We need an office swivel chair with arms for people who work at a screen all day, many of them in warm offices where a padded back gets sweaty. Plan on 50,000 a year. It has to carry a 110 kg sitter (1,080 N) and must not tip when they lean right back. I want at least 10 degrees of recline, adjustable so that it suits both a 60 kg and a 110 kg sitter, and a way to lock it upright for typing. Height is set while seated, with one hand and no more than 40 N.

Sizes: at least 420 mm clear between the arms, 400 mm of seat in front of the back, and a back that reaches 500 mm above the seat. The lowest seat height can't be over 500 mm. Desks stand close together, so keep the base inside a 750 mm circle with the casters swung any way. The back must take 450 N rearward at 400 mm above the seat, and each arm 600 N downward. Aim for 12 kg, because buyers carry it upstairs. It ships flat and they put it together with one hex key. Dealers want a shiny base that survives shoes and mopping.

It has to take the gas lifts and casters we already stock. The lift has 100 mm of stroke, a 50 mm column and a 28 mm cylinder, both tapered 1:20 on diameter, and a 120 N release button on top. The casters have 50 mm wheels and 11 x 22 mm grip-ring stems. We're a furniture works that presses and welds steel, moulds plastics and sews. We have no foundry and can't shape tube in dies.

**Design reasoning**

**What the chair has to withstand**

1. **Sitter.** I take the centre of mass over the lift column and 250 mm above the tilt pivot. The weight is 1,080 N at 110 kg and 590 N at 60 kg.
2. **Back.** With the lift 26 mm up, the seat top is 476 mm from the floor, so the 450 N acts at 876 mm. About a pivot at 399 mm that is 450 x 0.477 = 215 N m. This couple sizes the middle of the chair.

**Leaning back**

3. **Seat, arms and back rock as one on a single pivot, 55 mm ahead of the column.** A linkage that moves the back more than the seat would be kinder to the thighs, but it adds pivots and a second moving frame. A pivot 150 mm forward would lift the knees less, but needs 1,080 x 0.15 = 162 N m to hold the seat upright. At 55 mm it needs 59 N m for the heavy sitter and 32 for the light one. The price is that the seat's front edge, 228 mm ahead of the pivot, rises 47 mm at 12 degrees.
4. **One coil spring hangs on a bolt 48 mm ahead of the pivot.** It has 8 mm wire, is 52 mm across and gives 122 N/mm. The knob sets 4 to 12 mm of preload, so 122 x 4 x 0.048 = 23 N m up to 70 N m. Two lock nuts end the knob's travel.
5. **The knob turns on a needle thrust cage.** At 1,464 N a plain face of 22 mm mean radius would add about 1,464 x 0.15 x 0.022 = 4.8 N m of friction, too much for a hand under the seat.
6. **The housing's walls are the tilt stops.** Level lands at the front stop the seat upright, and sloping lands at the rear stop it at 12 degrees.

**One lever for height and lock**

7. **A 10 mm tempered 42CrMo4 rod turns to lift and slides 8 mm to lock.** Two levers would need two sets of bearings. A sintered pawl on the rod presses the button 17 mm from the rod's axis: 120 x 0.017 = 2.0 N m. The paddle reaches from 60 to 112 mm ahead of that axis, so lifting straight up takes 34 N at its inner end, 24 at its middle and 18 at its tip. Set 30 mm further back, its inner end would take about 68 N, well over the 40 allowed. The price is a longer lift, about 18 mm at the middle.
8. **The rod's tip locks into the seat plate's far cheek, 39 mm from the pivot.** The 215 N m becomes 5.5 kN there, which is 138 MPa of bearing on 10 x 4 mm. The cheek's middle is 8 mm from that of the housing's wall, so the rod bends with 5.5 x 8 = 44 N m, or 450 MPa, which is why it is tempered.

**Carrying the back without loading the wood**

9. **A steel bar joins the back to the mechanism.** Bolting the back to the seat pan would put some 200 N m through T-nuts in 14 mm plywood. The bar is S355 flat, 60 x 10 mm. At its weakest section, between the lower spine bolts, it sees 450 x 0.392 = 176 N m on 700 mm³, or 252 MPa.
10. **The seat plate is a 4 mm S355 channel.** A plate welded under its tail closes it to a box that holds the bar. Two cross straps take the seat's four bolts.

**A back that breathes**

11. **Mesh on an open frame.** Foam fails the warm-office need. The mesh is a sleeve cut 6 % small, drawn down over a PA6-GF30 loop and zipped underneath. Clamping a single layer would take a second moulded ring.
12. **A forked, ribbed PA6-GF30 spine carries the frame on six screws.** Its spacers pass through holes in the rear layer, so no screw clamps cloth. A PP shell at the fork supports the loins behind the mesh.

**Seat and arms**

13. **The seat is moulded foam, 41 mm thick at the middle, on pressed plywood.** The pan bends down at the front to ease the thighs. The fabric is stapled underneath.
14. **The arms are hollow PA6-GF30 posts with ribbed feet**, each on three M8 bolts. The pads' inner edges stand 476 mm apart.

**A shiny base without shaped tube**

15. **Each leg is two 1.5 mm S355 pressings.** A deep upper shell gives all that shows, and a shallow lower one laps 3 mm into it, so the stitch welds stay out of sight. A moulded nylon star is lighter, but not shiny under shoes. Chrome on steel is.
16. **Five legs, with the stems at 283 mm radius.** The tipping edge is 229 mm from the column, or 210 with the casters trailed inward. Four legs would give 181.

**Making at 50,000 a year**

- Housing, seat plate, straps, bridge and hanger: stamped, welded and powder coated. Bends need a radius of one thickness and holes clear of them.
- Column socket: turned, then its taper finished after welding, since the welds pull it out of round.
- Hub: taper finished after welding too. Caster sockets are reamed then.
- Frame, spine, arms, knob and covers: injection moulded, with even walls, ribs and draft. Brass inserts are melted into frame and spine.
- Arm pads: skinned foam moulded on hard carriers.
- Bar: sawn, bent, drilled and tapped.
- Bought: lift, casters, eye bolt, thrust cage, bushes, inserts, zip and fasteners.
- Your works: nothing is cast or made of shaped tube. The turned parts, tempered rod, sintered pawl, coil spring, pressed plywood and chrome lie outside the crafts you name, so who makes them has to be settled before release.

**Assembly**

1. Weld, ream, polish and chrome the base; snap on the hub covers.
2. Weld the housing and the seat plate separately; finish their holes and coat them.
3. Fit the lever spring, bushes and pawl. Hang the eye bolt on the plate, join plate and housing with the pivot pin, slide in the lever and pin the pawl.
4. Add shroud, inner lock nut, spring, thrust cage, knob and outer lock nut.
5. Press the T-nuts into the pan, glue on the foam, draw over the cover, lay on the dust cloth and staple both.
6. Sleeve the frame; screw the lumbar shell, bar, cover and frame to the spine. Screw the pads to the arm posts.
7. The buyer pushes in the casters and the lift, then fits 13 identical M8 bolts with one 5 mm key: six for the arms, four for the mechanism, three for the back. The tapers wedge when someone sits down.

**Check against the brief**

- Recline of 10 degrees: met, 12. That is modest.
- Sitters of 60 to 110 kg: met by calculation, 23 to 70 N m against 32 to 59. At the softest setting a 60 kg sitter balances at about 4 degrees and must push on the back beyond that, with 82 - 62 = 20 N m at 12.
- Upright lock: met by calculation, 450 MPa in the rod against about 900 for tempered 42CrMo4, with about half a degree of play.
- Height control, 40 N: met by calculation at the paddle's tip, 18 N, and middle, 24 N, with room for friction. Not shown at its inner end: 120 x 0.017 / 0.060 = 34 N leaves 6 N for friction and for the pawl, which bears further out on the domed button as it tilts. That is to be worked out and tested; above 40 N, the paddle must start further forward.
- Clear between arms: met, 476 mm against 420.
- Seat depth: met, 458 mm against 400.
- Back height: met, 565 mm against 500.
- Lowest seat: met, 450 mm against 500 at most, which is still high for short sitters.
- Base circle: met, about 671 mm of 750 over the caster hoods at their widest swing.
- Tipping: met by calculation when leaning back. The weight moves to about 51 mm behind the column, against an edge at 210. Leaning over an arm is to be tested.
- Back, 450 N: the bar holds at 252 MPa against 355, and yields from about 630 N. The spine is to be tested above its upper bar bolts.
- Arms, 600 N: to be tested. I estimate 67 MPa at 600 N against 110 for the plastic. The notches at the arm's knee, and the housing's floor when only one arm is loaded (600 x 0.276 = 166 N m), have to be worked out before release.
- Seat, 1,080 N: to be tested on the welded base.
- Mass: missed. I estimate 15.6 kg against 12; the steel mechanism and base are the reason. Would two cartons, each under 12 kg and carried up separately, do instead, at the cost of a second box per chair?
- One hex key: met, 5 mm for all 13 bolts.
- Lift and casters: met by size, with 1:20 tapers for the 50 and 28 mm ends and 11.1 x 22 mm bores for the stems.
- Ships flat: met in part. It packs as loose pieces, but the bar's foot makes the back about 205 mm deep. Is that flat enough, or should the bar ship loose, with four more bolts for the buyer to fit and wider holes in the spine cover?
- Warm offices: to be tested. The mesh is open except over the frame, the spine and the loin shell.
- Shiny base: chromed; its wear under shoes and wet mops is to be tested.
- Spine cover: its lower end runs 98 mm past the last screws and may warp by about 1 mm. Look at the first mouldings.

The design can't be released without the answers on the loose bar and the second carton: the first decides the spine cover's mould, and a no to the second means taking 3.6 kg out of the chair. For now the model below still has the bar screwed to the spine and the full 15.6 kg.

design.py (build123d, millimetres) builds the pieces and their assembly, and ends with product, the parts list, where each made piece names the folder of its shop programs. Its other words: bodies: what moves as one, the first standing still; joins: how the copies of a body hold; joints: a tree, each at 0 in the pose drawn; holds_by: the pair that keeps a setting, or hand, or load; stops: copies that meet at the end of a range; loops: pins that close a linkage; followers: pushed along until they touch; springs: their two ends; order: each copy with the way it comes from, and how far; show: about six seconds of the product at work; along: threaded on before the wire is fixed; seat: steadied by a rider; carries: the load of its use; yearly: how many are made in a year; spec: the ratings, loads, sizes and flows of such a product; turn: leaves its place by turning. Part 1 of 2:

FILE: design.py
"""Mesh-back office swivel chair with gas lift, tilt mechanism and five-star base."""

import math
from functools import cache

from build123d import *


DRAFT = 1

# Casters: standard 11 x 22 grip-ring stem, 50 mm twin wheels
WHEEL_D, CASTER_W, WHEEL_GAP, TRAIL, HOOD_R, HOOD_W = 50, 56, 16, 19, 30, 42
STEM_D, STEM_L, AXLE_D, CASTER_H = 11, 22, 8, 58
CASTER_HEADINGS = [-90, -18, 15, 165, 198]

# Base
LEGS, BASE_R, LEG_T, LEG_DRAFT = 5, 283, 1.5, 3
LEG_BELLY, LEG_LAP, WELD_GAP = 0.25, 3, 0.1  # the share of the depth that hangs below the top shell, and the lap inside it
LEG_ROWS = [  # radius, height, slope, width, depth
    (15, 133, 0, 27, 36), (60, 133, 0, 28, 35), (105, 132, 1, 32, 32), (150, 131, 3, 38, 27), (190, 127, 9, 45, 20),
    (225, 119, 19, 46, 16), (256, 106, 32, 44, 15), (278, 88, 52, 42, 15), (289, 68, 70, 41, 15), (293, 50, 80, 40, 15)]
SOCKET_D, SOCKET_L, SOCKET_BORE, SOCKET_MOUTH = 14, 22, 11.1, 12.3
HUB_D, HUB_Z, HUB_H, HUB_GROOVE = 56, 106, 54, (1.5, 3, 0.45)  # the groove's place, width and depth
CAP_D, CAP_SEAM, CAP_T, CAP_COLLAR = 92, 130, 2, 5.5

# Gas lift: standard 50 mm column and 28 mm cylinder, both tapered 1:20 on diameter
COLUMN_D, CYLINDER_D, TAPER, WEDGED = 50, 28, 1 / 20, 0.06
COLUMN_Z0, COLUMN_Z1, STROKE, RAISED = 75, 295, 100, 26
BUTTON_D, BUTTON_H, BUTTON_TRAVEL = 10, 4, 2.5

# Tilt mechanism, from the column's axis at the top of the seat plate
SEAT_Y, SEAT_Z, SHEET_T, PLATE_T, RECLINE = -15, 420, 3, 4, 12
PLATE_Z = SEAT_Z - SHEET_T
PIVOT_Y, PIVOT_Z, PIVOT_D, TUBE_D, TUBE_L, TUBE_MOUTH = -55, -18, 10, 16, 69.5, 14
BUSH_D, BUSH_L, BUSH_FLANGE = 12, 12, (18, 1)
HOUSING_T, HOUSING_W, FLOOR_Z, HOUSING_Y0, HOUSING_Y1, STOP_L, WALL_RELIEF = 4, 64, -44, -132, 37, 16, 0.8
PLATE_W, PLATE_Y0, PLATE_Y1, CHEEK_H, TAIL_H, OPENING = 80, -138, 130, 41, 34, (40, -36, 10)
BRIDGE_W, BRIDGE_Y0, BRIDGE_Y1, BRIDGE_CORNER = 92, 52, 126, 4
STRAP_X, STRAP_YS = 75, (-128, 122)  # standard 150 x 250 pattern
PLATE_HOLES = [(x, y - SEAT_Y) for x in (-STRAP_X, STRAP_X) for y in STRAP_YS]
STRAP_L, STRAP_W, STRAP_LIP, STRAP_TIP, STRAP_CORNER, SLOT_L = 176, 34, 26, 15, 6, 11
SLEEVE_D, SLEEVE_Z, SLEEVE_L, CUP_W, CUP_L, CUP_H, CUP_T, CUP_DRAFT = 33, -74, 35, 54, 68, 26, 2.5, 2
BOLT_Y, HANGER_Z, HANGER_W, HANGER_L, HANGER_PIN_D = -103, -23, 18, 64, 8
EYE_D, EYE_W, EYE_BOLT_L = 18, 9, 80  # DIN 444 M8
SPRING_D, SPRING_WIRE, SPRING_COILS, SPRING_FITTED, SPRING_FREE = 52, 8, 4, 63, 74
RACE_BORE, RACE_T, NEEDLE_D = 35, 1, 2  # DIN 5405 thrust needle cage 35 x 52 between two washers
SHROUD_T, SHROUD_H, SPIGOT_D, KNOB_OUT, KNOB_IN, KNOB_PITCH = 1.5, 26, 12, 7, 1, 1.25
KNOB_D, KNOB_H, KNOB_FLOOR, KNOB_FLUTES, KNOB_NUT_Z, KNOB_LIP, KNOB_CAP, NUT_H, LOCK_COLLAR = 60, 54, 4, 24, 34, 2, 4, 6.8, 2.4
LEVER_Y, LEVER_Z, LEVER_D, LEVER_BEND, LEVER_CHAMFER, LOCK_TRAVEL, LEVER_LIFT = -17, -27, 10, 25, 1, 8, 11.8
LEVER_PATH = [(33, 0, 0), (-60, 0, 0), (-224, -13, -27), (-247, -81, -48)]
PAWL_D, PAWL_BORE, PAWL_MOUTH, PAWL_ROOT, PAWL_PIN_D, PAWL_PIN_X = 16, 10.2, 11.5, 1, 4, -6
PAWL_GAP, FINGER_W, FINGER_T, FOOT_W = 1.5, 20, 7, 10
LEAF_T, LEAF_W, LEAF_X, LEAF_Y, LEAF_PITCH, LEAF_FOOT, LEAF_L, LEAF_RISE, LEAF_FREE = 0.8, 12, 17, -72, 10, 12, 47, 5.8, 5.5
PADDLE_L, PADDLE_W, PADDLE_GRIP, PADDLE_ROLL = 58, 38, 24, 20

# Seat: corners are x, y, radius, and how far the next side bows out
SEAT_PLAN = [(241, -235, 70, 17), (231, 212, 90, 13)]
SEAT_FRONT_BOW, SEAT_EDGE, SEAT_UNDER_EDGE, SEAT_DISH = 33, 30, 16, 4
SEAT_TOP = [(-285, 8), (-220, 38), (-150, 52), (-60, 56), (40, 56), (140, 57), (245, 58)]
PAN_PLAN, PAN_FRONT_BOW = [(222, -210, 51, 16), (213, 194, 71, 12)], 31
CLOTH_T, PAN_T, HEM, DUST_INSET, STAPLE_INSET, STAPLE_PITCH = 0.5, 14, 26, 6, 15, 25
WATERFALL_Y, WATERFALL_R, WATERFALL_ANGLE = -148, 120, 33
SEAM_X, SEAM = 146, [(-228, -55), (213, -55), (211, 44, 40, 1), (-150, 42, 200), (-249, 19, 24), (-254, -24, 10)]  # a side panel, seen from the side
SEAM_ALLOWANCE = 10
ARM_Y, ARM_BOLTS = -25, [(155, 0), (200, -22), (200, 22)]
SEAT_HOLES = PLATE_HOLES + [(side * x, ARM_Y + y) for side in (-1, 1) for x, y in ARM_BOLTS]
VENT_D, VENTS = 50, [(x, y) for x in (-155, 155) for y in (-95, 50, 125)] + [(0, -75), (0, 0)]
TEE_D, CLEAR_M8, CLEAR_M6, CLEAR_M4, WASHER_T = 10, 9, 7.5, 4.5, 1.6

# Arms: rows are x, z, lean, thickness, depth, fullness
ARM_ROWS = [
    (272, 218, 0, 40, 92, 3.4), (271, 203, 0, 35, 70, 3.4), (270, 183, 0, 32.5, 59, 3.4), (270, 145, 0, 31.5, 57, 3.4),
    (270, 100, 0, 30.4, 55.8, 3.4), (270, 55, 0, 29.3, 54.6, 3.4), (270, 20, 0, 28.4, 53.6, 3.4), (265, 1, 30, 29, 53, 3.6),
    (254, -10.5, 60, 29, 54, 4), (237, -14, 88, 30, 62, 5), (205, -14, 90, 31, 72, 6), (168, -12, 90, 27, 72, 6), (128, -10, 90, 23, 72, 6)]
ARM_BORE_END = [(269.6, 8, 0, 26.8, 52.5, 3.4), (267.6, -4, 0, 21.8, 51, 3.4), (264.8, -12, 0, 15.2, 48.2, 3.4), (262.6, -18, 0, 10, 43.5, 3.4)]
ARM_WALL, ARM_FOOT_T, ARM_FOOT_X, ARM_LAND_X, ARM_LANE, ARM_RIB, ARM_KNEE = 3.6, 4.5, 131, 246, 10, 2.5, (238, 17)
ARM_POCKETS = [(136, 176, 176, 31.5, 31.5, 0), (179, 216, 216, 31.5, 30.5, 0), (219, 257.2, 260.5, 29.5, 22, -1.4)]  # from, to, to outside, half widths, bow
POCKET_R, BRACE_R, KNEE_POCKET_R = 1.5, 1, 3
ARM_TOP, HEAD_L, HEAD_W, HEAD_T, PAD_SCREW_Y = 220, 150, 54, 4.5, 60
PAD_X, PAD_L, PAD_W, PAD_END, PAD_CROWN = 276, 240, 74, 17, 27
CARRIER_T, CARRIER_INSET, CARRIER_BOSS, CARRIER_RIBS = 3.5, 6, 13, (-22, -10, 10, 22)

# Back, from the middle of the mesh where it meets the loins
BACK_Y, BACK_Z, BACK_BOW, BACK_HOLLOW = 175, 702, 1250, 1100  # leaves 458 of the seat's depth ahead of the mesh
MESH_T, BACK_T, FRAME_WALL, FRAME_EDGE = 1, 25, 4.4, 10
MESH_STRETCH, MESH_HOLE_D, ZIP_Y, ZIP_W, ZIP_Z = 0.06, 16, 24.5, 5, -97
FRAME_OUTLINE, FRAME_BOTTOM_BOW = [(242, -148, 41, -9), (260, 317, 64, 22)], 20
WINDOW, WINDOW_BOTTOM_BOW = [(196, -104, 18, -20), (215, 283, 35, 11)], 15
FRAME_SCREWS = [(side * x, z) for side in (-1, 1) for x, z in ((53, -141), (211, -5), (211, 83))]
SPINE_OUTLINE = [(68, -239, 8), (68, -32, 12), (187, 21, 14), (192, -25, 10), (231, -25, 14), (233, 108, 14), (190, 108, 10), (177, 51, 32), (59, 22, 60)]
BEAD_PATH, BEAD_BEND, BEAD_W, BEAD_H = [(120, 20), (184, 36), (194, 72)], 35, 5, 1.2
SPINE_Y, SPINE_R, SPINE_REAR_Y, SPINE_REAR_R, SPINE_WALL, COVER_T = 44, 760, 80, 620, 3.5, 2.5
BAR_ROWS = (-218, -100)
SPINE_RIBS = [((36, -238), (36, 22)), ((15, BAR_ROWS[0]), (15, -68)), ((0, -68), (0, 22)), ((0, -23), (199, 41)),
              *[((0, z), (67, z)) for z in (*BAR_ROWS, -153, -68)]]
SPACER_L, BOSS_D, WELL_D, KEY_HOLE_D = 17, 14, 14, 8
INSERT_L, FLANGE_T, INSERT_HOLE, INSERT_FLANGE = 12.7, 1.3, {6: 8, 8: 9.6}, {6: 12, 8: 14}  # flanged heat-set inserts M6 and M8
BAR_W, BAR_T, BAR_BEND, BAR_TOP, BAR_SEAT = 60, 10, 24, BAR_ROWS[1] + 16, 61
BAR_HOLES = [(-18, 66), (18, 66), (0, 104)]
BAR_BOLTS = [(x, z) for x in (-15, 15) for z in BAR_ROWS]
LUMBAR_OUTLINE, LUMBAR_T = [(90, -37, 37), (116, 4, 29), (98, 62, 27)], 2.5
LUMBAR_SCREWS = [(-20, 8), (20, 8)]

LOW = (Align.CENTER, Align.CENTER, Align.MIN)
HIGH = (Align.CENTER, Align.CENTER, Align.MAX)


def sin(degrees):
    return math.sin(math.radians(degrees))


def cos(degrees):
    return math.cos(math.radians(degrees))


def tan(degrees):
    return math.tan(math.radians(degrees))


def outline(corners, inset=0):
    """A face from anticlockwise corners (x, y, radius, bow of the next side)."""
    corners = [(*c, 0, 0)[:4] for c in corners]
    with BuildSketch() as sketch:
        with BuildLine():
            for a, b in zip(corners, corners[1:] + corners[:1]):
                SagittaArc(a[:2], b[:2], -a[3]) if a[3] else Line(a[:2], b[:2])
        make_face()
        for x, y, radius, _ in corners:
            if radius:
                fillet(sketch.vertices().sort_by_distance((x, y, 0))[0], radius)
        if inset:
            offset(amount=-inset)
    edges = [e if e.geom_type in (GeomType.LINE, GeomType.CIRCLE) else Edge.make_three_point_arc(e @ 0, e @ 0.5, e @ 1) for e in sketch.edges()]
    face = Face(Wire(edges))
    return face if face.normal_at().Z > 0 else -face


def both_sides(right, bottom_bow=0):
    """The corners of the right half, from the bottom up, with their mirror images."""
    right = [(*c, 0, 0)[:4] for c in right]
    bows = [bottom_bow] + [c[3] for c in right[:-1]]
    return right + [(-x, y, r, bow) for (x, y, r, _), bow in zip(right, bows)][::-1]


def even(rows, step=12):
    """Rows at even steps along a loft, on curves that never overshoot the given ones."""
    gaps = [math.dist(a[:2], b[:2]) for a, b in zip(rows, rows[1:])]
    rates = [[(v - u) / h for u, v in zip(a, b)] for a, b, h in zip(rows, rows[1:], gaps)]
    slopes = [rates[0], *([2 * p * q / (p + q) if p * q > 0 else 0 for p, q in zip(a, b)] for a, b in zip(rates, rates[1:])), rates[-1]]
    out, count = [], round(sum(gaps) / step)
    for i in range(count + 1):
        s, k = i * sum(gaps) / count, 0
        while k < len(gaps) - 1 and s > gaps[k]:
            s, k = s - gaps[k], k + 1
        t, h = s / gaps[k], gaps[k]
        out.append([(1 - t) ** 2 * ((1 + 2 * t) * a + t * h * p) + t * t * ((3 - 2 * t) * b + (t - 1) * h * q)
                    for a, b, p, q in zip(rows[k], rows[k + 1], slopes[k], slopes[k + 1])])
    return out


def turned(profile):
    """A solid about z from corners (radius, z, fillet)."""
    with BuildPart() as part:
        revolve(Plane.XZ * outline(profile), Axis.Z)
    return part.part


def peg(place, d, length, taper=0):
    """A round boss or hole that rises from a plane or place."""
    with BuildPart() as part:
        with BuildSketch(place):
            Circle(d / 2)
        extrude(amount=length, taper=taper)
    return part.part


def rearward(x, y, z):
    return Plane((x, y, z), (1, 0, 0), (0, 1, 0))


def channel(width, t, wall):
    """A U of sheet along y with its web's outside on z = 0; wall is the side view (y, z, radius)."""
    with BuildPart() as part:
        with BuildSketch(Plane.XZ):
            RectangleRounded(width, 200, 2 * t, align=(Align.CENTER, Align.MIN))
            offset(amount=-t, mode=Mode.SUBTRACT)
        extrude(amount=200, both=True)
        extrude(Plane.YZ * outline(wall), amount=width, both=True, mode=Mode.INTERSECT)
    return part.part


# Base

def leg_plane(row):
    r, z, slope = row[:3]
    return Plane((r, 0, z), (0, 1, 0), (cos(slope), 0, -sin(slope)))


def leg_rim(row, side):
    """Half width, level and depth of the top (1) or bottom (-1) shell, from its rim."""
    width, depth = row[3:]
    skirt = (LEG_BELLY - 0.5) * depth
    if side > 0:
        return width / 2, skirt, depth / 2 - skirt
    return width / 2 - LEG_T - LEG_LAP * tan(LEG_DRAFT) - WELD_GAP, skirt + LEG_LAP, LEG_BELLY * depth + LEG_LAP


def leg_arch(row, side, inset):
    w, level, h = leg_rim(row, side)
    w, h = w - inset, h - inset
    top, room = w - h * tan(LEG_DRAFT), h - LEG_LAP / 2
    r = (top + room - math.hypot(top - room, 2)) / 2
    x = top - r * tan(45 - LEG_DRAFT / 2)
    points = [(w, 0), *[(x + r * cos(a), h - r + r * sin(a)) for a in (LEG_DRAFT, 45, 90)]]
    a, b, c, d, e, f, g, k = [(x, level + side * y) for x, y in points + [(-x, y) for x, y in points[::-1]]]
    return [Edge.make_line(a, b), Edge.make_three_point_arc(b, c, d), Edge.make_line(d, e), Edge.make_three_point_arc(e, f, g), Edge.make_line(g, k)]


def leg_section(row, side):
    outer, inner = leg_arch(row, side, 0), leg_arch(row, side, LEG_T)
    return leg_plane(row) * Wire([*outer, Edge.make_line(outer[-1] @ 1, inner[-1] @ 1), *inner[::-1], Edge.make_line(inner[0] @ 0, outer[0] @ 0)])


def leg_shell(side):
    with BuildPart() as part:
        add(Solid.make_loft([leg_section(row, side) for row in even(LEG_ROWS, 20)]))
        Cylinder(HUB_D / 2, 400, rotation=(0, 0, 180), mode=Mode.SUBTRACT)
        split(bisect_by=Plane.XY.offset(CASTER_H + 0.5))
        if side < 0:
            add(peg(Pos(BASE_R, 0, CASTER_H - 1) * Rot(0, 0, 90), SOCKET_D, 2 * SOCKET_L), mode=Mode.SUBTRACT)
    return part.part


def make_leg_top():
    return leg_shell(1)


def make_leg_bottom():
    return leg_shell(-1)


def make_caster_socket():
    # Takes the standard 11 x 22 caster stem; reamed after welding, with a mouth that closes the grip ring
    with BuildPart() as part:
        Cylinder(SOCKET_D / 2, SOCKET_L, align=LOW)
        with Locations(-Plane.XY):
            CounterSinkHole(SOCKET_BORE / 2, SOCKET_MOUTH / 2, counter_sink_angle=90)
    return part.part


HUB_BORE = (COLUMN_D - 0.2 - HUB_H * TAPER, COLUMN_D - 0.2)


def make_hub():
    # The bore is the gas lift's standard 50 mm column taper; the caps snap into the two grooves
    r, (at, width, depth) = HUB_D / 2, HUB_GROOVE
    groove = [(r, at), (r - depth, at), (r - depth, at + width), (r, at + width)]
    return turned([(HUB_BORE[0] / 2, 0), (r, 0), *groove, *[(x, HUB_H - z) for x, z in groove[::-1]], (r, HUB_H), (HUB_BORE[1] / 2, HUB_H)])


def cap_frame(way):
    """Origin on the hub's upper (1) or lower (-1) end, z toward the seam."""
    return Plane((0, 0, HUB_Z + HUB_H * (way > 0)), (1, 0, 0), (0, 0, -way))


def cap_depth(way):
    return abs(cap_frame(way).origin.Z - CAP_SEAM) - 0.1


def cap_dome(way, inset):
    r, depth = CAP_D / 2 - inset, cap_depth(way)
    return turned([(0, inset - CAP_T), (r - 2, inset - CAP_T, (15 if way > 0 else 11) - inset), (r, depth), (0, depth)])


def hub_cap(way):
    _, z, _, width, height = LEG_ROWS[1]
    r, (at, groove, barb), crown = HUB_D / 2 + 0.05, HUB_GROOVE, abs(cap_frame(way).origin.Z - z) - height / 2 - 1
    with BuildPart() as gate:
        extrude(Plane.YZ.offset(r + 4) * outline(both_sides([(width / 2 - 0.5, crown, width / 2 - 2), (width / 2 + 2.5, crown + 40)])), amount=20)
    with BuildPart() as part:
        add(cap_dome(way, 0))
        add([cap_dome(way, CAP_T), peg(Pos(0, 0, -CAP_T), COLUMN_D + 3, CAP_T, -3)], mode=Mode.SUBTRACT)
        add([Rot(0, 0, 360 / LEGS * i) * gate.part for i in range(LEGS)], mode=Mode.SUBTRACT)
        add(turned([(r, 0), (r + 1.4, 0), (r + 1.3, CAP_COLLAR), (r + 0.2, CAP_COLLAR), (r - barb + 0.05, at + 1.4), (r - barb, at + 0.1), (r + 0.05, at + 0.1)]))
    return part.part


def make_hub_cap():
    return hub_cap(1)


def make_hub_undercap():
    return hub_cap(-1)


def make_caster_stem():
    r, grip, top = STEM_D / 2, SOCKET_BORE / 2 + 0.02, CASTER_H + STEM_L - 1
    return turned([(0, 36), (3.9, 36), (3.9, CASTER_H - 2), (8, CASTER_H - 2), (8, CASTER_H), (r, CASTER_H), (r, top - 7), (grip, top - 7),
                   (grip, top - 4), (r, top - 4), (r, top, 1.5), (0, top)])


def make_caster_fork():
    axle = Plane.XZ.shift_origin((TRAIL, 0, WHEEL_D / 2))
    with BuildPart() as part:
        with BuildSketch(axle):
            Circle(HOOD_R)
        extrude(amount=HOOD_W / 2, both=True)
        fillet(part.edges().filter_by(GeomType.CIRCLE), 2)
        add(turned([(0, 30), (17, 30, 6), (17, CASTER_H - 2, 1.5), (0, CASTER_H - 2)]))
        split(bisect_by=Plane.XY.offset(14))
        for side in (-1, 1):
            add(peg(axle.offset(side * WHEEL_GAP / 2), WHEEL_D + 3, side * HOOD_W), mode=Mode.SUBTRACT)
        add(peg(axle.offset(-HOOD_W), AXLE_D + 0.2, 2 * HOOD_W), mode=Mode.SUBTRACT)
        add(peg(Pos(0, 0, 35.8), 8, 30), mode=Mode.SUBTRACT)
    return part.part


def make_caster_wheels():
    r, inner, outer = WHEEL_D / 2, WHEEL_GAP / 2 + 0.3, CASTER_W / 2
    half = [(AXLE_D / 2, inner), (r, inner, 1), (r, outer - 5, 3), (10, outer - 0.5, 30)]
    return Rot(90, 0, 0) * turned([(0, -outer), *[(c[0], -c[1], *c[2:]) for c in half[::-1]], *half, (0, outer)])


# Gas lift, a sealed bought unit

CYLINDER_TOP, CYLINDER_FOOT = PLATE_Z + SLEEVE_Z + SLEEVE_L + 2, 165
SLEEVE_BORE = (CYLINDER_D - 0.2, CYLINDER_D - 0.2 - SLEEVE_L * TAPER)


def make_lift_column():
    r, low, high = COLUMN_D / 2, CYLINDER_FOOT - RAISED, CYLINDER_FOOT + 4 + STROKE - RAISED
    bore, small = CYLINDER_D / 2 + 0.05, HUB_BORE[0] / 2 - 0.2
    return turned([(0, COLUMN_Z0), (small, COLUMN_Z0, 2), (small, HUB_Z - (0.4 + WEDGED) / TAPER), (r, HUB_Z + HUB_H + (0.2 - WEDGED) / TAPER), (r, COLUMN_Z1, 3),
                   (bore, COLUMN_Z1), (bore, high), (17.2, high), (17.2, low), (0, low)])


def make_lift_cylinder():
    r, start = CYLINDER_D / 2, PLATE_Z + SLEEVE_Z - (0.2 - WEDGED) / TAPER
    return turned([(0, CYLINDER_FOOT), (17, CYLINDER_FOOT), (17, CYLINDER_FOOT + 4), (r, CYLINDER_FOOT + 4), (r, start),
                   (r - (CYLINDER_TOP - start) * TAPER / 2, CYLINDER_TOP, 1), (BUTTON_D / 2 + 0.1, CYLINDER_TOP),
                   (BUTTON_D / 2 + 0.1, CYLINDER_TOP - 8 - BUTTON_TRAVEL), (0, CYLINDER_TOP - 8 - BUTTON_TRAVEL)])


def make_lift_button():
    return turned([(0, -8), (BUTTON_D / 2, -8), (BUTTON_D / 2, BUTTON_H, 4), (0, BUTTON_H)])


# Tilt mechanism

WALL_H = -PLATE_T - FLOOR_Z
ROCKER = -PLATE_T - PIVOT_Z
WALL_PEAK = PIVOT_Y + ROCKER * tan(RECLINE / 2)
TAIL_DROP = (HOUSING_Y1 - WALL_PEAK) * tan(RECLINE)
# Level lands at the walls' front stop the seat upright, sloping lands at their rear at full recline; over the pivot the walls stand clear of the plate
HOUSING_WALL = [(HOUSING_Y0, 0), (HOUSING_Y1, 0), (HOUSING_Y1, WALL_H - TAIL_DROP, 4), (HOUSING_Y1 - STOP_L, WALL_H - TAIL_DROP + STOP_L * tan(RECLINE)),
                (WALL_PEAK, WALL_H - WALL_RELIEF, 30), (HOUSING_Y0 + STOP_L, WALL_H), (HOUSING_Y0, WALL_H, 4)]
HOUSING_WALL_HOLES = [(PIVOT_Y, PIVOT_Z - FLOOR_Z, TUBE_D + 0.3), (LEVER_Y, LEVER_Z - FLOOR_Z, LEVER_D + 0.2)]
LEAF_RIVETS = [(LEAF_X, LEAF_Y + side * LEAF_PITCH / 2) for side in (-1, 1)]

HOUSING_FLOOR_HOLES = [(0, BOLT_Y, SPIGOT_D + 0.3), (0, 0, SLEEVE_D + 0.3), *[(x, y, 4.1) for x, y in LEAF_RIVETS]]


def cross_holes(holes, sides=(-1, 1)):
    return [peg(Plane.YZ.shift_origin((0, y, z)), d, side * 50) for y, z, d in holes for side in sides]

def make_housing():
    with BuildPart() as part:
        add(channel(HOUSING_W, HOUSING_T, HOUSING_WALL))
        add(cross_holes(HOUSING_WALL_HOLES), mode=Mode.SUBTRACT)
        for x, y, d in HOUSING_FLOOR_HOLES:
            add(peg(Pos(x, y), d, HOUSING_T), mode=Mode.SUBTRACT)
    return part.part


def make_column_socket():
    # The bore is the gas lift's standard 28 mm cylinder taper, finished after welding
    return turned([(SLEEVE_BORE[0] / 2, 0), (SLEEVE_D / 2, 0), (SLEEVE_D / 2, SLEEVE_L), (SLEEVE_BORE[1] / 2, SLEEVE_L)])


def cup_form(inset, height=CUP_H):
    """The socket cup as a solid, standing on its bottom."""
    shrink = inset + (CUP_H - inset) * tan(CUP_DRAFT)
    with BuildPart() as part:
        with BuildSketch(Plane.XY.offset(inset)):
            RectangleRounded(CUP_W - 2 * shrink, CUP_L - 2 * shrink, 14 - shrink)
        extrude(amount=height - inset, taper=-CUP_DRAFT)
        fillet(part.faces().sort_by(Axis.Z)[0].edges(), 3 * CUP_T - inset)
    return part.part


def make_socket_cup():
    # Braces the socket's lower end against leaning in any direction
    with BuildPart() as part:
        add(cup_form(0))
        add(cup_form(CUP_T), mode=Mode.SUBTRACT)
        Hole(SLEEVE_D / 2 + 0.15)
    return part.part


PIVOT_HEAD, PIVOT_TAIL, PIVOT_NECK, PIVOT_SHANK, PIVOT_RELIEF = (16, 3), (12, 2), 8, PIVOT_D - 0.06, 0.6
CHEEK = [(PLATE_Y0, 0), (PLATE_Y1, 0), (PLATE_Y1, TAIL_H, 3), (BRIDGE_Y0 - 6, TAIL_H), (LEVER_Y + 20, CHEEK_H, 12), (PIVOT_Y + 4, CHEEK_H, 12), (PLATE_Y0, 22, 4)]
PLATE_OPENING, PLATE_PILOT = both_sides([(OPENING[0] / 2, y, 14) for y in OPENING[1:]]), (0, 85, 16)
# The pivot's and the lock's holes are drilled in one jig after welding, which leaves the locked seat half a degree of play
CHEEK_HOLES = {-1: [(PIVOT_Y, -PIVOT_Z, PIVOT_D), (LEVER_Y, -LEVER_Z, LEVER_D + 0.3)], 1: [(PIVOT_Y, -PIVOT_Z, PIVOT_NECK + 0.1)]}
LEVER_SLOT_W = LEVER_D + 2
LEVER_SLOT = [(LEVER_Y, -LEVER_Z), (PIVOT_Y + (LEVER_Y - PIVOT_Y) * cos(RECLINE) - (LEVER_Z - PIVOT_Z) * sin(RECLINE),
                                    -PIVOT_Z - (LEVER_Y - PIVOT_Y) * sin(RECLINE) - (LEVER_Z - PIVOT_Z) * cos(RECLINE))]


def make_seat_plate():
    # Lies cheeks up. The lever passes one cheek through a slot, and its tip locks into a hole in the other
    a, b = map(Vector, LEVER_SLOT)
    with BuildPart() as part:
        add(channel(PLATE_W, PLATE_T, CHEEK))
        for side, holes in CHEEK_HOLES.items():
            add(cross_holes(holes, [side]), mode=Mode.SUBTRACT)
        with BuildSketch(Plane.YZ):
            SlotCenterPoint((a + b) / 2, b, LEVER_SLOT_W)
        extrude(amount=PLATE_W, mode=Mode.SUBTRACT)
        extrude(outline(PLATE_OPENING), amount=PLATE_T, mode=Mode.SUBTRACT)
        with Locations(PLATE_PILOT[:2]):
            Hole(PLATE_PILOT[2] / 2, PLATE_T)
    return part.part


BRIDGE = both_sides([(BRIDGE_W / 2, y, BRIDGE_CORNER) for y in (BRIDGE_Y0, BRIDGE_Y1)])


def make_bar_bridge():
    # Welded under the cheeks, it closes the plate's tail to a box in which the back bar lies
    # 4 mm fillets run along the outside of each cheek and 20 mm along its inside at both ends, laid before the rear strap goes on
    with BuildPart() as part:
        extrude(outline(BRIDGE), amount=PLATE_T)
        with Locations(BAR_HOLES):
            Hole(CLEAR_M8 / 2)
    return part.part


LIP = both_sides([(STRAP_L / 2, 0), (STRAP_L / 2, STRAP_TIP, 4), (PLATE_W / 2, STRAP_LIP, 12)])


def make_plate_strap():
    # Lies lip up. The front strap's lip guards the gap that closes over the housing
    with BuildPart() as part:
        with BuildSketch(Plane.YZ):
            with Locations((-STRAP_W / 2, 0)):
                RectangleRounded(100, 100, 2 * SHEET_T, align=Align.MIN)
            offset(amount=-SHEET_T, mode=Mode.SUBTRACT)
        extrude(amount=STRAP_L / 2, both=True)
        extrude(Plane.XZ * outline(LIP), amount=STRAP_W / 2, both=True, mode=Mode.INTERSECT)
        fillet(part.edges().filter_by(Axis.Z).group_by(Axis.Y)[-1], STRAP_CORNER)
        with BuildSketch():
            with GridLocations(2 * STRAP_X, 0, 2, 1):
                SlotOverall(SLOT_L, CLEAR_M8, rotation=90)
        extrude(amount=SHEET_T, mode=Mode.SUBTRACT)
    return part.part


EAR_Z, EAR_HOLE_D = -HANGER_Z - PLATE_T, HANGER_PIN_D + 0.3
HANGER_WALL = [(-HANGER_L / 2, 0), (HANGER_L / 2, 0), (HANGER_L / 2, 10, 3), (7, EAR_Z + 10, 7), (-7, EAR_Z + 10, 7), (-HANGER_L / 2, 10, 3)]


def make_bolt_hanger():
    with BuildPart() as part:
        add(channel(HANGER_W, SHEET_T, HANGER_WALL))
        add(cross_holes([(0, EAR_Z, EAR_HOLE_D)]), mode=Mode.SUBTRACT)
    return part.part


HANGER_PIN_HEAD, HANGER_PIN_L, HANGER_GROOVE = (12, 2.5), HANGER_W + 3.5, (HANGER_W + 0.4, HANGER_W + 1.35, 7)


def make_hanger_pin():
    # The groove takes a DIN 6799 size 7 clip
    r, (head, h), (a, b, d) = HANGER_PIN_D / 2 - 0.05, HANGER_PIN_HEAD, HANGER_GROOVE
    return turned([(0, -h), (head / 2, -h, 0.5), (head / 2, 0), (r, 0), (r, a), (d / 2, a), (d / 2, b), (r, b), (r, HANGER_PIN_L, 0.5), (0, HANGER_PIN_L)])


def pivot_shank():
    """The pin from its head, which stands clear of the first cheek, to its shoulder, which seats inside the second."""
    (head, h), r, under, shoulder = PIVOT_HEAD, PIVOT_SHANK / 2, -PIVOT_RELIEF, PLATE_W - PLATE_T
    return [(0, under - h), (head / 2 - 0.7, under - h), (head / 2, under - h + 0.7), (head / 2, under), (r, under),
            (r, shoulder - 1.2), (r - 0.3, shoulder), (PIVOT_NECK / 2, shoulder)]


def make_pivot_pin():
    # Plated, it runs in the bushes with 0.03 to 0.1 of play. Its neck leads it in and is riveted over against the shoulder
    tail, t = PIVOT_TAIL
    return turned([*pivot_shank(), (PIVOT_NECK / 2, PLATE_W), (tail / 2, PLATE_W), (tail / 2, PLATE_W + t, 1), (0, PLATE_W + t)])


def make_pivot_tube():
    # Reamed after welding for two ISO 3547 bushes, whose flanges take the side thrust of the cheeks
    with BuildPart() as part:
        Cylinder(TUBE_D / 2, TUBE_L)
        with Locations(*part.faces().filter_by(Plane.XY)):
            CounterSinkHole(BUSH_D / 2, TUBE_MOUTH / 2, TUBE_L / 2, 90)
    return part.part


SPRING_Z = FLOOR_Z - SHROUD_T - SPRING_FITTED
RACE_Z = SPRING_Z - 2 * RACE_T - NEEDLE_D
KNOB_Z, KNOB_TOWER = RACE_Z - KNOB_FLOOR, KNOB_NUT_Z + NUT_H + KNOB_CAP


def make_eye_bolt():
    with BuildPart() as part:
        Cylinder(4, EYE_BOLT_L, align=HIGH)
        Cylinder(EYE_D / 2, EYE_W, rotation=(0, 90, 0))
        Cylinder(HANGER_PIN_D / 2, EYE_W, rotation=(0, 90, 0), mode=Mode.SUBTRACT)
    return part.part


def make_tilt_spring():
    with BuildPart() as part:
        Cylinder(SPRING_D / 2, SPRING_FITTED, align=LOW)
        Hole(SPRING_D / 2 - SPRING_WIRE)
    return part.part


def make_spring_shroud():
    # Laps over the knob's rim; its neck centres the spring, and its spigot guides the bolt through the housing's floor
    r, neck, t, lean = KNOB_D / 2 + 1.2, SPRING_D / 2 + 0.3, SHROUD_T, SHROUD_H * tan(0.7)
    return turned([(4.4, -t), (neck, -t), (neck + 0.1, -3 * t, 1), (r, -3 * t, 0.5), (r + lean, -SHROUD_H), (r + lean + t, -SHROUD_H), (r + t, -2 * t, 2),
                   (neck + t + 0.1, -2 * t, 0.5), (neck + t, 0, 1.5), (SPIGOT_D / 2, 0), (SPIGOT_D / 2, 2.5), (4.4, 2.5)])


def knob_body():
    r, lean, lip = KNOB_D / 2 - 0.8, KNOB_H * tan(0.7), KNOB_NUT_Z - KNOB_LIP
    with BuildPart() as part:
        add(turned([(12.5, 0, 1), (r - lean, 0, 2.5), (r, KNOB_H), (r - 2, KNOB_H), (r - 2 - lean, KNOB_FLOOR, 0.5), (RACE_BORE / 2 - 1.2, KNOB_FLOOR, 1.2),
                    (13.7, lip - 3), (10.6, lip + 3), (10.3, KNOB_TOWER, 2), (4.3, KNOB_TOWER), (4.3, KNOB_NUT_Z + 1), (5, KNOB_NUT_Z), (5, lip), (7.7, lip), (10, lip - 4)]))
        rib = peg(Pos(r - 0.7, 0, KNOB_H), 3, 3 - KNOB_H, 0.7)
        add([Rot(0, 0, 360 / KNOB_FLUTES * i) * rib for i in range(KNOB_FLUTES)])
    return part.part


def make_tension_knob():
    # The thrust bearing under the spring lies on the floor, so the knob turns with 1.5 N m at most; the M8 nut is moulded into the tower
    with BuildPart() as part:
        add(knob_body())
        add(Pos(0, 0, KNOB_NUT_Z) * make_nut(), mode=Mode.SUBTRACT)
    return part.part


LEVER_END, LEVER_WAY = Vector(LEVER_PATH[-1]), (Vector(LEVER_PATH[-1]) - Vector(LEVER_PATH[-2])).normalized()
PADDLE_PLANE = Plane(LEVER_END, LEVER_WAY, LEVER_WAY.cross(Vector(sin(PADDLE_ROLL), 0, cos(PADDLE_ROLL)).cross(LEVER_WAY)))
PAWL_X, KEY_D, KEY_AT = -LOCK_TRAVEL / 2, 4, 10


@cache
def make_lever():
    # Slides greased in the housing's walls; the paddle is moulded through the cross hole in its end
    with BuildPart() as part:
        with BuildLine() as path:
            FilletPolyline(*LEVER_PATH, radius=LEVER_BEND)
        with BuildSketch(Plane.YZ.offset(LEVER_PATH[0][0])):
            Circle(LEVER_D / 2)
        sweep(path=path.wire())
        chamfer(part.faces().filter_by(GeomType.PLANE).edges(), LEVER_CHAMFER)
        add(peg(Pos(PAWL_X + PAWL_PIN_X, 0, -LEVER_D), PAWL_PIN_D, 2 * LEVER_D), mode=Mode.SUBTRACT)
        add(PADDLE_PLANE * peg(Pos(-KEY_AT, 0, -LEVER_D), KEY_D, 2 * LEVER_D), mode=Mode.SUBTRACT)
    return part.part


def make_paddle():
    tip = PADDLE_L - PADDLE_GRIP
    plan = [(-PADDLE_GRIP + 3, -13, 5), (tip, -PADDLE_W / 2 - 1, 9), (tip, PADDLE_W / 2 + 1, 9), (-PADDLE_GRIP + 3, 13, 5)]
    with BuildPart() as part:
        extrude(outline(plan), amount=4, both=True, taper=5)
        fillet(part.faces().filter_by(Plane.XY).edges(), 1.2)
        for side in (-1, 1):
            extrude(Pos(0, 0, side * 1.5) * outline(plan, 3.2), amount=3, dir=(0, 0, side), mode=Mode.SUBTRACT)
        add(Rot(0, 90, 0) * turned([(0, -PADDLE_GRIP), (LEVER_D / 2 + 2.6, -PADDLE_GRIP, 1), (LEVER_D / 2 + 2.6, 3, 5), (0, 3)]))
        add(PADDLE_PLANE.location.inverse() * make_lever(), mode=Mode.SUBTRACT)
    return part.part


PAWL_L = HOUSING_W - 2 * HOUSING_T - LOCK_TRAVEL
FINGER_Z, FOOT_Z = CYLINDER_TOP + BUTTON_H + PAWL_GAP - PLATE_Z - LEVER_Z, FLOOR_Z + HOUSING_T - LEVER_Z
FINGER = [(4, FINGER_Z), (4 - LEVER_Y, FINGER_Z, 1), (4 - LEVER_Y, FINGER_Z + FINGER_T, 2), (4, FINGER_Z + FINGER_T)]
FOOT = [(-14.5, FOOT_Z, 1), (-7, FOOT_Z, 1), (-0.5, -4), (-5, 1), (-14.5, -10, 1)]


def pawl_section(arm):
    """The tube's round with one arm, filleted at its root."""
    with BuildSketch() as sketch:
        Circle(PAWL_D / 2)
        add(outline(arm))
        fillet(sketch.vertices(Select.LAST).sort_by_distance((0, 0, 0))[:2], PAWL_ROOT)
    return sketch.sketch


def make_lift_pawl():
    # Sintered steel, hardened, and greased where it rubs; the bore has room for what the quench moves
    # The tube's ends stop the lever's slide at the housing's walls, and the foot rests on its floor
    # The finger stands off the button by more than the lift's taper can seat too deep
    # It is held and pinned from above, through the seat plate's opening
    end, flank = Plane.YZ.offset(-PAWL_L / 2), Plane.YZ.offset(-FINGER_W / 2)
    with BuildPart() as part:
        add(peg(end, PAWL_D, PAWL_L))
        extrude(flank * pawl_section(FINGER), amount=FINGER_W)
        extrude(flank * pawl_section(FOOT), amount=FOOT_W)
        add([peg(end, PAWL_BORE, PAWL_L), peg(end, PAWL_MOUTH, 1, 45), peg(Pos(PAWL_PIN_X, 0, -PAWL_D), PAWL_PIN_D + 0.1, 2 * PAWL_D)], mode=Mode.SUBTRACT)
    return part.part


LEAF_BEND = 5


def make_lever_spring():
    # Presses up on the pawl's tube with 15 N, so that the lever stays where it is slid
    with BuildPart() as part:
        with BuildSketch(Plane.YZ):
            with BuildLine():
                FilletPolyline((-LEAF_FOOT, LEAF_T / 2), (LEAF_FOOT, LEAF_T / 2), (LEAF_FOOT + LEAF_L * cos(LEAF_RISE), LEAF_T / 2 + LEAF_L * sin(LEAF_RISE)), radius=LEAF_BEND)
            trace(line_width=LEAF_T)
        extrude(amount=LEAF_W / 2, both=True)
        with GridLocations(0, LEAF_PITCH, 1, 2):
            Hole(4.1 / 2)
    return part.part


# Seat

def under_seat(rise):
    """All below the seat's underside, raised by rise: level, then falling away at the front."""
    radius = WATERFALL_R - CLOTH_T + rise
    knee = WATERFALL_Y - radius * tan(WATERFALL_ANGLE / 2)
    with BuildPart() as part:
        side = [(-400, -300), (300, -300), (300, rise), (knee, rise, radius), (-400, rise - (400 + knee) * tan(WATERFALL_ANGLE))]
        extrude(Plane.YZ * outline(side), amount=300, both=True)
    return part.part


def pan_outline(inset):
    return outline(both_sides(PAN_PLAN, PAN_FRONT_BOW), inset)


def pan_room(inset, rise):
    """All under the pan, up to rise."""
    with BuildPart() as part:
        extrude(pan_outline(inset), amount=100, both=True)
        add(under_seat(rise), mode=Mode.INTERSECT)
    return part.part


def crowned(sides, top):
    """The seat's plan, closed above by its dished and rounded top."""
    dish = Face.make_surface_from_array_of_points([[(x, y, z - top + SEAT_DISH * (x / 200) ** 2) for y, z in SEAT_TOP] for x in range(-300, 301, 100)])
    with BuildPart() as part:
        extrude(Pos(0, 0, -100) * outline(both_sides(SEAT_PLAN, SEAT_FRONT_BOW), sides), amount=200)
        add(Solid.extrude(dish, (0, 0, -200)), mode=Mode.INTERSECT)
        fillet(part.faces().filter_by(GeomType.BSPLINE).sort_by(SortBy.AREA)[-1].edges(), SEAT_EDGE - top)
    return part.part


@cache
def cushion(sides, top, under):
    """The seat's shape, set in by so much on its sides, top and underside."""
    with BuildPart() as part:
        add(crowned(sides, top))
        add(under_seat(under), mode=Mode.SUBTRACT)
        fillet(part.edges(Select.NEW), SEAT_UNDER_EDGE - under)
    return part.part


def side_room(side, allowance=0):
    """All that lies outside the seam on the right (1) or left (-1)."""
    return Solid.extrude(Plane.YZ.offset(side * SEAM_X) * outline(SEAM, -allowance), (side * 150, 0, 0))


def seat_cloth(tuck):
    with BuildPart() as part:
        add(cushion(tuck, tuck, 0))
        add(pan_room(HEM, 5), mode=Mode.SUBTRACT)
        add(cushion(tuck + CLOTH_T, tuck + CLOTH_T, CLOTH_T), mode=Mode.SUBTRACT)
    return part.part


def seat_layer(inset, low, high, hole_d):
    with BuildPart() as part:
        add(pan_room(inset, high))
        add(under_seat(low), mode=Mode.SUBTRACT)
        with Locations(SEAT_HOLES):
            Hole(hole_d / 2, 20)
    return part.part


def make_seat_pan():
    # Plywood pressed to the waterfall, with holes for M8 T-nuts and vents for the foam's air
    with BuildPart() as part:
        add(seat_layer(0, CLOTH_T, CLOTH_T + PAN_T, TEE_D))
        with Locations(VENTS):
            Hole(VENT_D / 2, 20)
    return part.part


def make_dust_cloth():
    # Closes the underside and laps the hem by 20 under the same staples; the two cloths are drawn pressed into one layer there
    return seat_layer(DUST_INSET, 0, CLOTH_T, TEE_D)


def make_seat_foam():
    with BuildPart() as part:
        add(cushion(2 * CLOTH_T, CLOTH_T, CLOTH_T))
        add(pan_room(0, CLOTH_T + PAN_T), mode=Mode.SUBTRACT)
    return part.part


def make_seat_cover():
    # The top panel, sewn to the two side panels; their hem is turned under the pan and stapled
    with BuildPart() as part:
        add(seat_cloth(0))
        add([side_room(-1), side_room(1)], mode=Mode.SUBTRACT)
    return part.part


def cover_side(side):
    # Its seam allowance runs on under the top panel
    with BuildPart() as part:
        add(seat_cloth(CLOTH_T))
        add(side_room(side, SEAM_ALLOWANCE), mode=Mode.INTERSECT)
    return part.part


def make_left_cover():
    return cover_side(-1)


def make_right_cover():
    return cover_side(1)


# Arms

def arm_body(rows, inset=0):
    sections = []
    for x, z, lean, thick, depth, n in rows:
        oval = [[math.copysign(abs(v) ** (2 / n), v) for v in (round(cos(t), 9), round(sin(t), 9))] for t in range(0, 360, 15)]
        points = [((thick / 2 - inset) * u * (1 - 0.03 * abs(v)), (depth / 2 - inset) * v, 0) for u, v in oval]
        sections.append(Pos(x, 0, z) * Rot(0, lean, 0) * Wire([Edge.make_spline(points, periodic=True, parameters=list(range(25)))]))
    return Solid.make_loft(sections)


def arm_bore(wall):
    return arm_body(even([(ARM_ROWS[0][0], ARM_TOP + 1, *ARM_ROWS[0][2:]), *ARM_ROWS[1:7], *ARM_BORE_END], 7), wall)


def braced_lane(x0, x1):
    """The middle lane next to the post, halved by a slanted rib that keeps the foot from twisting."""
    slant = math.degrees(math.atan2(2 * ARM_LANE, x1 - x0))
    half = outline([(x0, ARM_RIB / 2 / cos(slant) - ARM_LANE, BRACE_R), (x1 - ARM_RIB / 2 / sin(slant), ARM_LANE, BRACE_R), (x0, ARM_LANE, POCKET_R)])
    return [half, Pos(x0 + x1, 0) * Rot(0, 0, 180) * half]

def make_arm_post():
    # A hollow oval post, cored from above, with a foot that is ribbed underneath
    knee_x, knee_z = ARM_KNEE
    with BuildPart() as head:
        extrude(Pos(PAD_X, 0, ARM_TOP) * outline(both_sides([(HEAD_W / 2 - 4, -HEAD_L / 2, 14, 4), (HEAD_W / 2 - 4, HEAD_L / 2, 14)])), amount=-HEAD_T)
        keel = [(0, ARM_TOP - HEAD_T), (HEAD_L / 2, ARM_TOP - HEAD_T + HEAD_L / 2 * tan(0.55)), (HEAD_L / 2, ARM_TOP)]
        extrude(Plane.YZ * outline(both_sides(keel)[:-1]), amount=400, mode=Mode.INTERSECT)
    with BuildPart() as pockets:
        for x0, x1, x2, w0, w1, bow in ARM_POCKETS:
            r, at_knee = POCKET_R, x1 > knee_x
            middle = braced_lane(x0, x1) if at_knee else [outline([(x0, -ARM_LANE, r), (x1, -ARM_LANE, r), (x1, ARM_LANE, r), (x0, ARM_LANE, r)])]
            side = outline([(x0, ARM_LANE + ARM_RIB, r), (x1, ARM_LANE + ARM_RIB, r), (x2, w1, KNEE_POCKET_R if at_knee else r, bow), (x0, w0, r)])
            for lane in (*middle, side, Rot(180, 0, 0) * -side):
                extrude(Pos(0, 0, 7) * lane, amount=-42, taper=-0.6)
        radius = knee_z + ARM_FOOT_T
        extrude(Plane.XZ * outline([(0, -ARM_FOOT_T), (knee_x + radius, -ARM_FOOT_T, radius), (knee_x + radius, 40), (0, 40)]), amount=50, both=True, mode=Mode.SUBTRACT)
        flare = turned([(0, -30), (radius + 4, -30), (radius - 1, -15), (radius - 1, 15), (radius + 4, 30), (0, 30)])
        add(Pos(knee_x, 0, knee_z) * Rot(90, 0, 180) * flare, mode=Mode.SUBTRACT)
    with BuildPart() as part:
        add(arm_body(even(ARM_ROWS)))
        extrude(Pos(0, 0, -50) * outline([(ARM_FOOT_X + 2, -40, 7), (400, -65), (400, 65), (ARM_FOOT_X + 2, 40, 7, 2)]), amount=400, mode=Mode.INTERSECT)
        Box(2 * ARM_LAND_X, 200, 20, align=LOW, mode=Mode.SUBTRACT)
        add(head.part)
        add([arm_bore(ARM_WALL), pockets.part, *[peg(Pos(x, y, 1), CLEAR_M8, -8) for x, y in ARM_BOLTS],
             *[peg(Pos(PAD_X, y, ARM_TOP), CLEAR_M4, -HEAD_T) for y in (-PAD_SCREW_Y, PAD_SCREW_Y)]], mode=Mode.SUBTRACT)
    return part.part


PAD_PLAN = [(PAD_W / 2 - 1, -PAD_L / 2, 10, 2), (PAD_W / 2 - 1, PAD_L / 2, 10, 3)]


@cache
def make_pad_carrier():
    with BuildPart() as part:
        extrude(outline(both_sides(PAD_PLAN, 3), CARRIER_INSET), amount=CARRIER_T, taper=3)
        for y in (-PAD_SCREW_Y, PAD_SCREW_Y):
            add(peg(Pos(0, y, CARRIER_T), 9.5, CARRIER_BOSS - CARRIER_T, DRAFT))
            add(peg(Pos(0, y), 3.4, CARRIER_BOSS - 2.5), mode=Mode.SUBTRACT)
        for x in CARRIER_RIBS:
            with BuildSketch(Pos(x, 0, CARRIER_T)):
                SlotOverall(PAD_L - 50, 2.8, rotation=90)
            extrude(amount=10, taper=DRAFT)
    return part.part


def make_arm_pad():
    # Integral-skin polyurethane foam, moulded on its carrier
    radius = (PAD_L / 2) ** 2 / (2 * (PAD_CROWN - PAD_END))
    with BuildPart() as part:
        extrude(outline(both_sides(PAD_PLAN, 3)), amount=PAD_CROWN + 1, taper=2)
        with Locations((0, 0, PAD_CROWN - radius)):
            Cylinder(radius, 2 * PAD_W, rotation=(0, 90, 0), mode=Mode.INTERSECT)
        fillet(part.faces().sort_by(Axis.Z)[-1].edges(), 6)
        fillet(part.faces().sort_by(Axis.Z)[0].edges(), 2.5)
        add(make_pad_carrier(), mode=Mode.SUBTRACT)
        for y in (-PAD_SCREW_Y, PAD_SCREW_Y):
            add(peg(Pos(0, y), 5, CARRIER_BOSS - 1), mode=Mode.SUBTRACT)
    return part.part


# Back

def back_layer(front, rear):
    """The room between two depths behind the mesh's face."""
    with BuildPart() as part:
        with BuildSketch(Plane.YZ):
            with Locations((BACK_BOW, 0)):
                Circle(BACK_BOW - front)
                Circle(BACK_BOW - rear, mode=Mode.SUBTRACT)
            with Locations((0, 80)):
                Rectangle(600, 700, mode=Mode.INTERSECT)
        revolve(axis=Axis((0, -BACK_HOLLOW, 0), (0, 0, 1)), revolution_arc=40)
    return part.part.rotate(Axis((0, -BACK_HOLLOW, 0), (0, 0, 1)), -20)


def back_y(x, z, depth):
    reach = BACK_HOLLOW + BACK_BOW - math.sqrt((BACK_BOW - depth) ** 2 - z * z)
    return math.sqrt(reach ** 2 - x * x) - BACK_HOLLOW


def drafted(corners, inset=0, lean=DRAFT):
    """An outline run from front to rear; it has its size at y = 30 and widens rearward by lean."""
    ends = [Plane.XZ.offset(-y) * outline(corners, inset - (y - 30) * tan(lean)).outer_wire() for y in (-45, 105)]
    return Solid.make_loft(ends, ruled=True)


def arched(y, radius):
    """All in front of an upright cylinder whose rearmost line is at y."""
    return Pos(0, y - radius, -400) * Solid.make_cylinder(radius, 800)


def broad_faces(part):
    """The front and rear face of a curved plate."""
    return part.faces().sort_by(SortBy.AREA)[-2:].sort_by(Axis.Y)


@cache
def back_panel(inset):
    with BuildPart() as part:
        add(drafted(both_sides(FRAME_OUTLINE, FRAME_BOTTOM_BOW), inset))
        add(back_layer(inset, BACK_T - inset), mode=Mode.INTERSECT)
        fillet(broad_faces(part)[0].edges(), FRAME_EDGE - inset)
        fillet(broad_faces(part)[1].edges(), 3 - inset)
    return part.part


def zip_room():
    """A band along the frame's underside and round its lower corners."""
    with BuildPart() as part:
        with BuildSketch(Pos(0, -BACK_HOLLOW, ZIP_Z)):
            Circle(BACK_HOLLOW + ZIP_Y + ZIP_W / 2)
            Circle(BACK_HOLLOW + ZIP_Y - ZIP_W / 2, mode=Mode.SUBTRACT)
            with Locations((0, BACK_HOLLOW)):
                Rectangle(560, 200, mode=Mode.INTERSECT)
        extrude(amount=-80)
    return part.part


@cache
def sleeve():
    with BuildPart() as part:
        add(back_panel(0))
        add([peg(rearward(x, frame_seat(x, z) - 3, z), MESH_HOLE_D, 8) for x, z in FRAME_SCREWS], mode=Mode.SUBTRACT)
        add(back_panel(MESH_T), mode=Mode.SUBTRACT)
    return part.part


def make_mesh():
    # A sleeve of two layers, cut small by MESH_STRETCH and drawn as stretched on the frame; it is open along its whole lower edge
    with BuildPart() as part:
        add(sleeve())
        add(zip_room(), mode=Mode.SUBTRACT)
    return part.part


def make_zip():
    # Sewn into the sleeve's mouth, and shut once the sleeve is on
    with BuildPart() as part:
        add(sleeve())
        add(zip_room(), mode=Mode.INTERSECT)
    return part.part


def frame_seat(x, z):
    """Where the spine's spacer bears on the insert's flange."""
    return round(back_y(x, z, BACK_T - MESH_T) - 0.5, 1)


def make_back_frame():
    # A channel that is open to the rear, with bosses for M6 inserts
    outer, window = both_sides(FRAME_OUTLINE, FRAME_BOTTOM_BOW), both_sides(WINDOW, WINDOW_BOTTOM_BOW)
    seats = [rearward(x, frame_seat(x, z) - FLANGE_T, z) for x, z in FRAME_SCREWS]
    with BuildPart() as room:
        add(drafted(outer, MESH_T + FRAME_WALL))
        add(drafted(window, -FRAME_WALL, -DRAFT), mode=Mode.SUBTRACT)
        add(back_layer(MESH_T + FRAME_WALL, 2 * BACK_T), mode=Mode.INTERSECT)
        fillet(broad_faces(room)[0].edges(), FRAME_EDGE - MESH_T - FRAME_WALL)
        add([peg(seat, 2 * INSERT_HOLE[6] - 1, -26, -DRAFT) for seat in seats], mode=Mode.SUBTRACT)
    with BuildPart() as part:
        add(back_panel(MESH_T))
        add(drafted(window, 0, -DRAFT), mode=Mode.SUBTRACT)
        fillet(broad_faces(part)[0].inner_wires()[0].edges(), FRAME_EDGE - MESH_T)
        add([room.part, *[peg(seat, INSERT_HOLE[6], -INSERT_L - 3) for seat in seats]], mode=Mode.SUBTRACT)
    return part.part


def spine_seat(x, z):
    """Where the cover's well bears on the spine's boss."""
    return frame_seat(x, z) + SPACER_L


def spine_y(x):
    return SPINE_Y - SPINE_R + math.sqrt(SPINE_R ** 2 - x * x)


LUMBAR_SEAT = SPINE_Y + SPINE_WALL + 0.5


def spine_rib(a, b):
    with BuildPart() as rib:
        with BuildSketch(Plane.XZ.offset(-10)):
            SlotCenterPoint((Vector(a) + Vector(b)) / 2, b, 3.6)
        extrude(amount=-80, taper=0.6)
    return rib.part


def branch_beads():
    """The ridge that carries the window's rim on along each branch."""
    with BuildPart() as beads:
        with BuildSketch(Plane.XZ):
            with BuildLine() as path:
                FilletPolyline(*BEAD_PATH, radius=BEAD_BEND)
            SlotArc(path.wire(), BEAD_W)
        extrude(amount=-SPINE_Y)
        mirror(about=Plane.YZ)
        add(arched(SPINE_Y + 1, SPINE_R), mode=Mode.INTERSECT)
        add(arched(SPINE_Y - BEAD_H, SPINE_R), mode=Mode.SUBTRACT)
    return beads.part


def bar_notch():
    with BuildPart() as notch:
        with BuildSketch(rearward(0, BAR_SEAT - FLANGE_T - 0.5, SPINE_OUTLINE[0][1])):
            Rectangle(BAR_W + 1.5, 2 * (BAR_TOP + 3 - SPINE_OUTLINE[0][1]))
        extrude(amount=30, taper=-3.5)
    return notch.part


def make_spine():
    shape = both_sides(SPINE_OUTLINE)
    ribs = [spine_rib((side * a[0], a[1]), (side * b[0], b[1])) for a, b in SPINE_RIBS for side in ((-1, 1) if b[0] else (1,))]
    spacers = [rearward(x, frame_seat(x, z), z) for x, z in FRAME_SCREWS]
    seats = [rearward(x, BAR_SEAT - FLANGE_T, z) for x, z in BAR_BOLTS]
    with BuildPart() as room:
        add(drafted(shape, SPINE_WALL))
        add(arched(SPINE_Y + SPINE_WALL, SPINE_R + SPINE_WALL), mode=Mode.SUBTRACT)
        add(ribs, mode=Mode.SUBTRACT)
        add(bar_notch())
        add([*[peg(rearward(x, spine_seat(x, z), z), BOSS_D, -20, -DRAFT) for x, z in FRAME_SCREWS],
             *[peg(seat, 2 * INSERT_HOLE[8] - 1, -20, -DRAFT) for seat in seats],
             *[peg(rearward(x, LUMBAR_SEAT, z), 11, -3) for x, z in LUMBAR_SCREWS]], mode=Mode.SUBTRACT)
    with BuildPart() as part:
        add(drafted(shape))
        add(arched(SPINE_REAR_Y, SPINE_REAR_R), mode=Mode.INTERSECT)
        add(arched(SPINE_Y, SPINE_R), mode=Mode.SUBTRACT)
        fillet(broad_faces(part)[0].edges(), 3)
        add(branch_beads())
        add([peg(place, BOSS_D - 0.5, spine_y(place.origin.X) + 3 - place.origin.Y, -DRAFT) for place in spacers])
        add([room.part, *[peg(place, CLEAR_M6, 40) for place in spacers], *[peg(seat, INSERT_HOLE[8], -INSERT_L) for seat in seats],
             *[peg(rearward(x, LUMBAR_SEAT + 1, z), CLEAR_M4, -8) for x, z in LUMBAR_SCREWS]], mode=Mode.SUBTRACT)
    return part.part
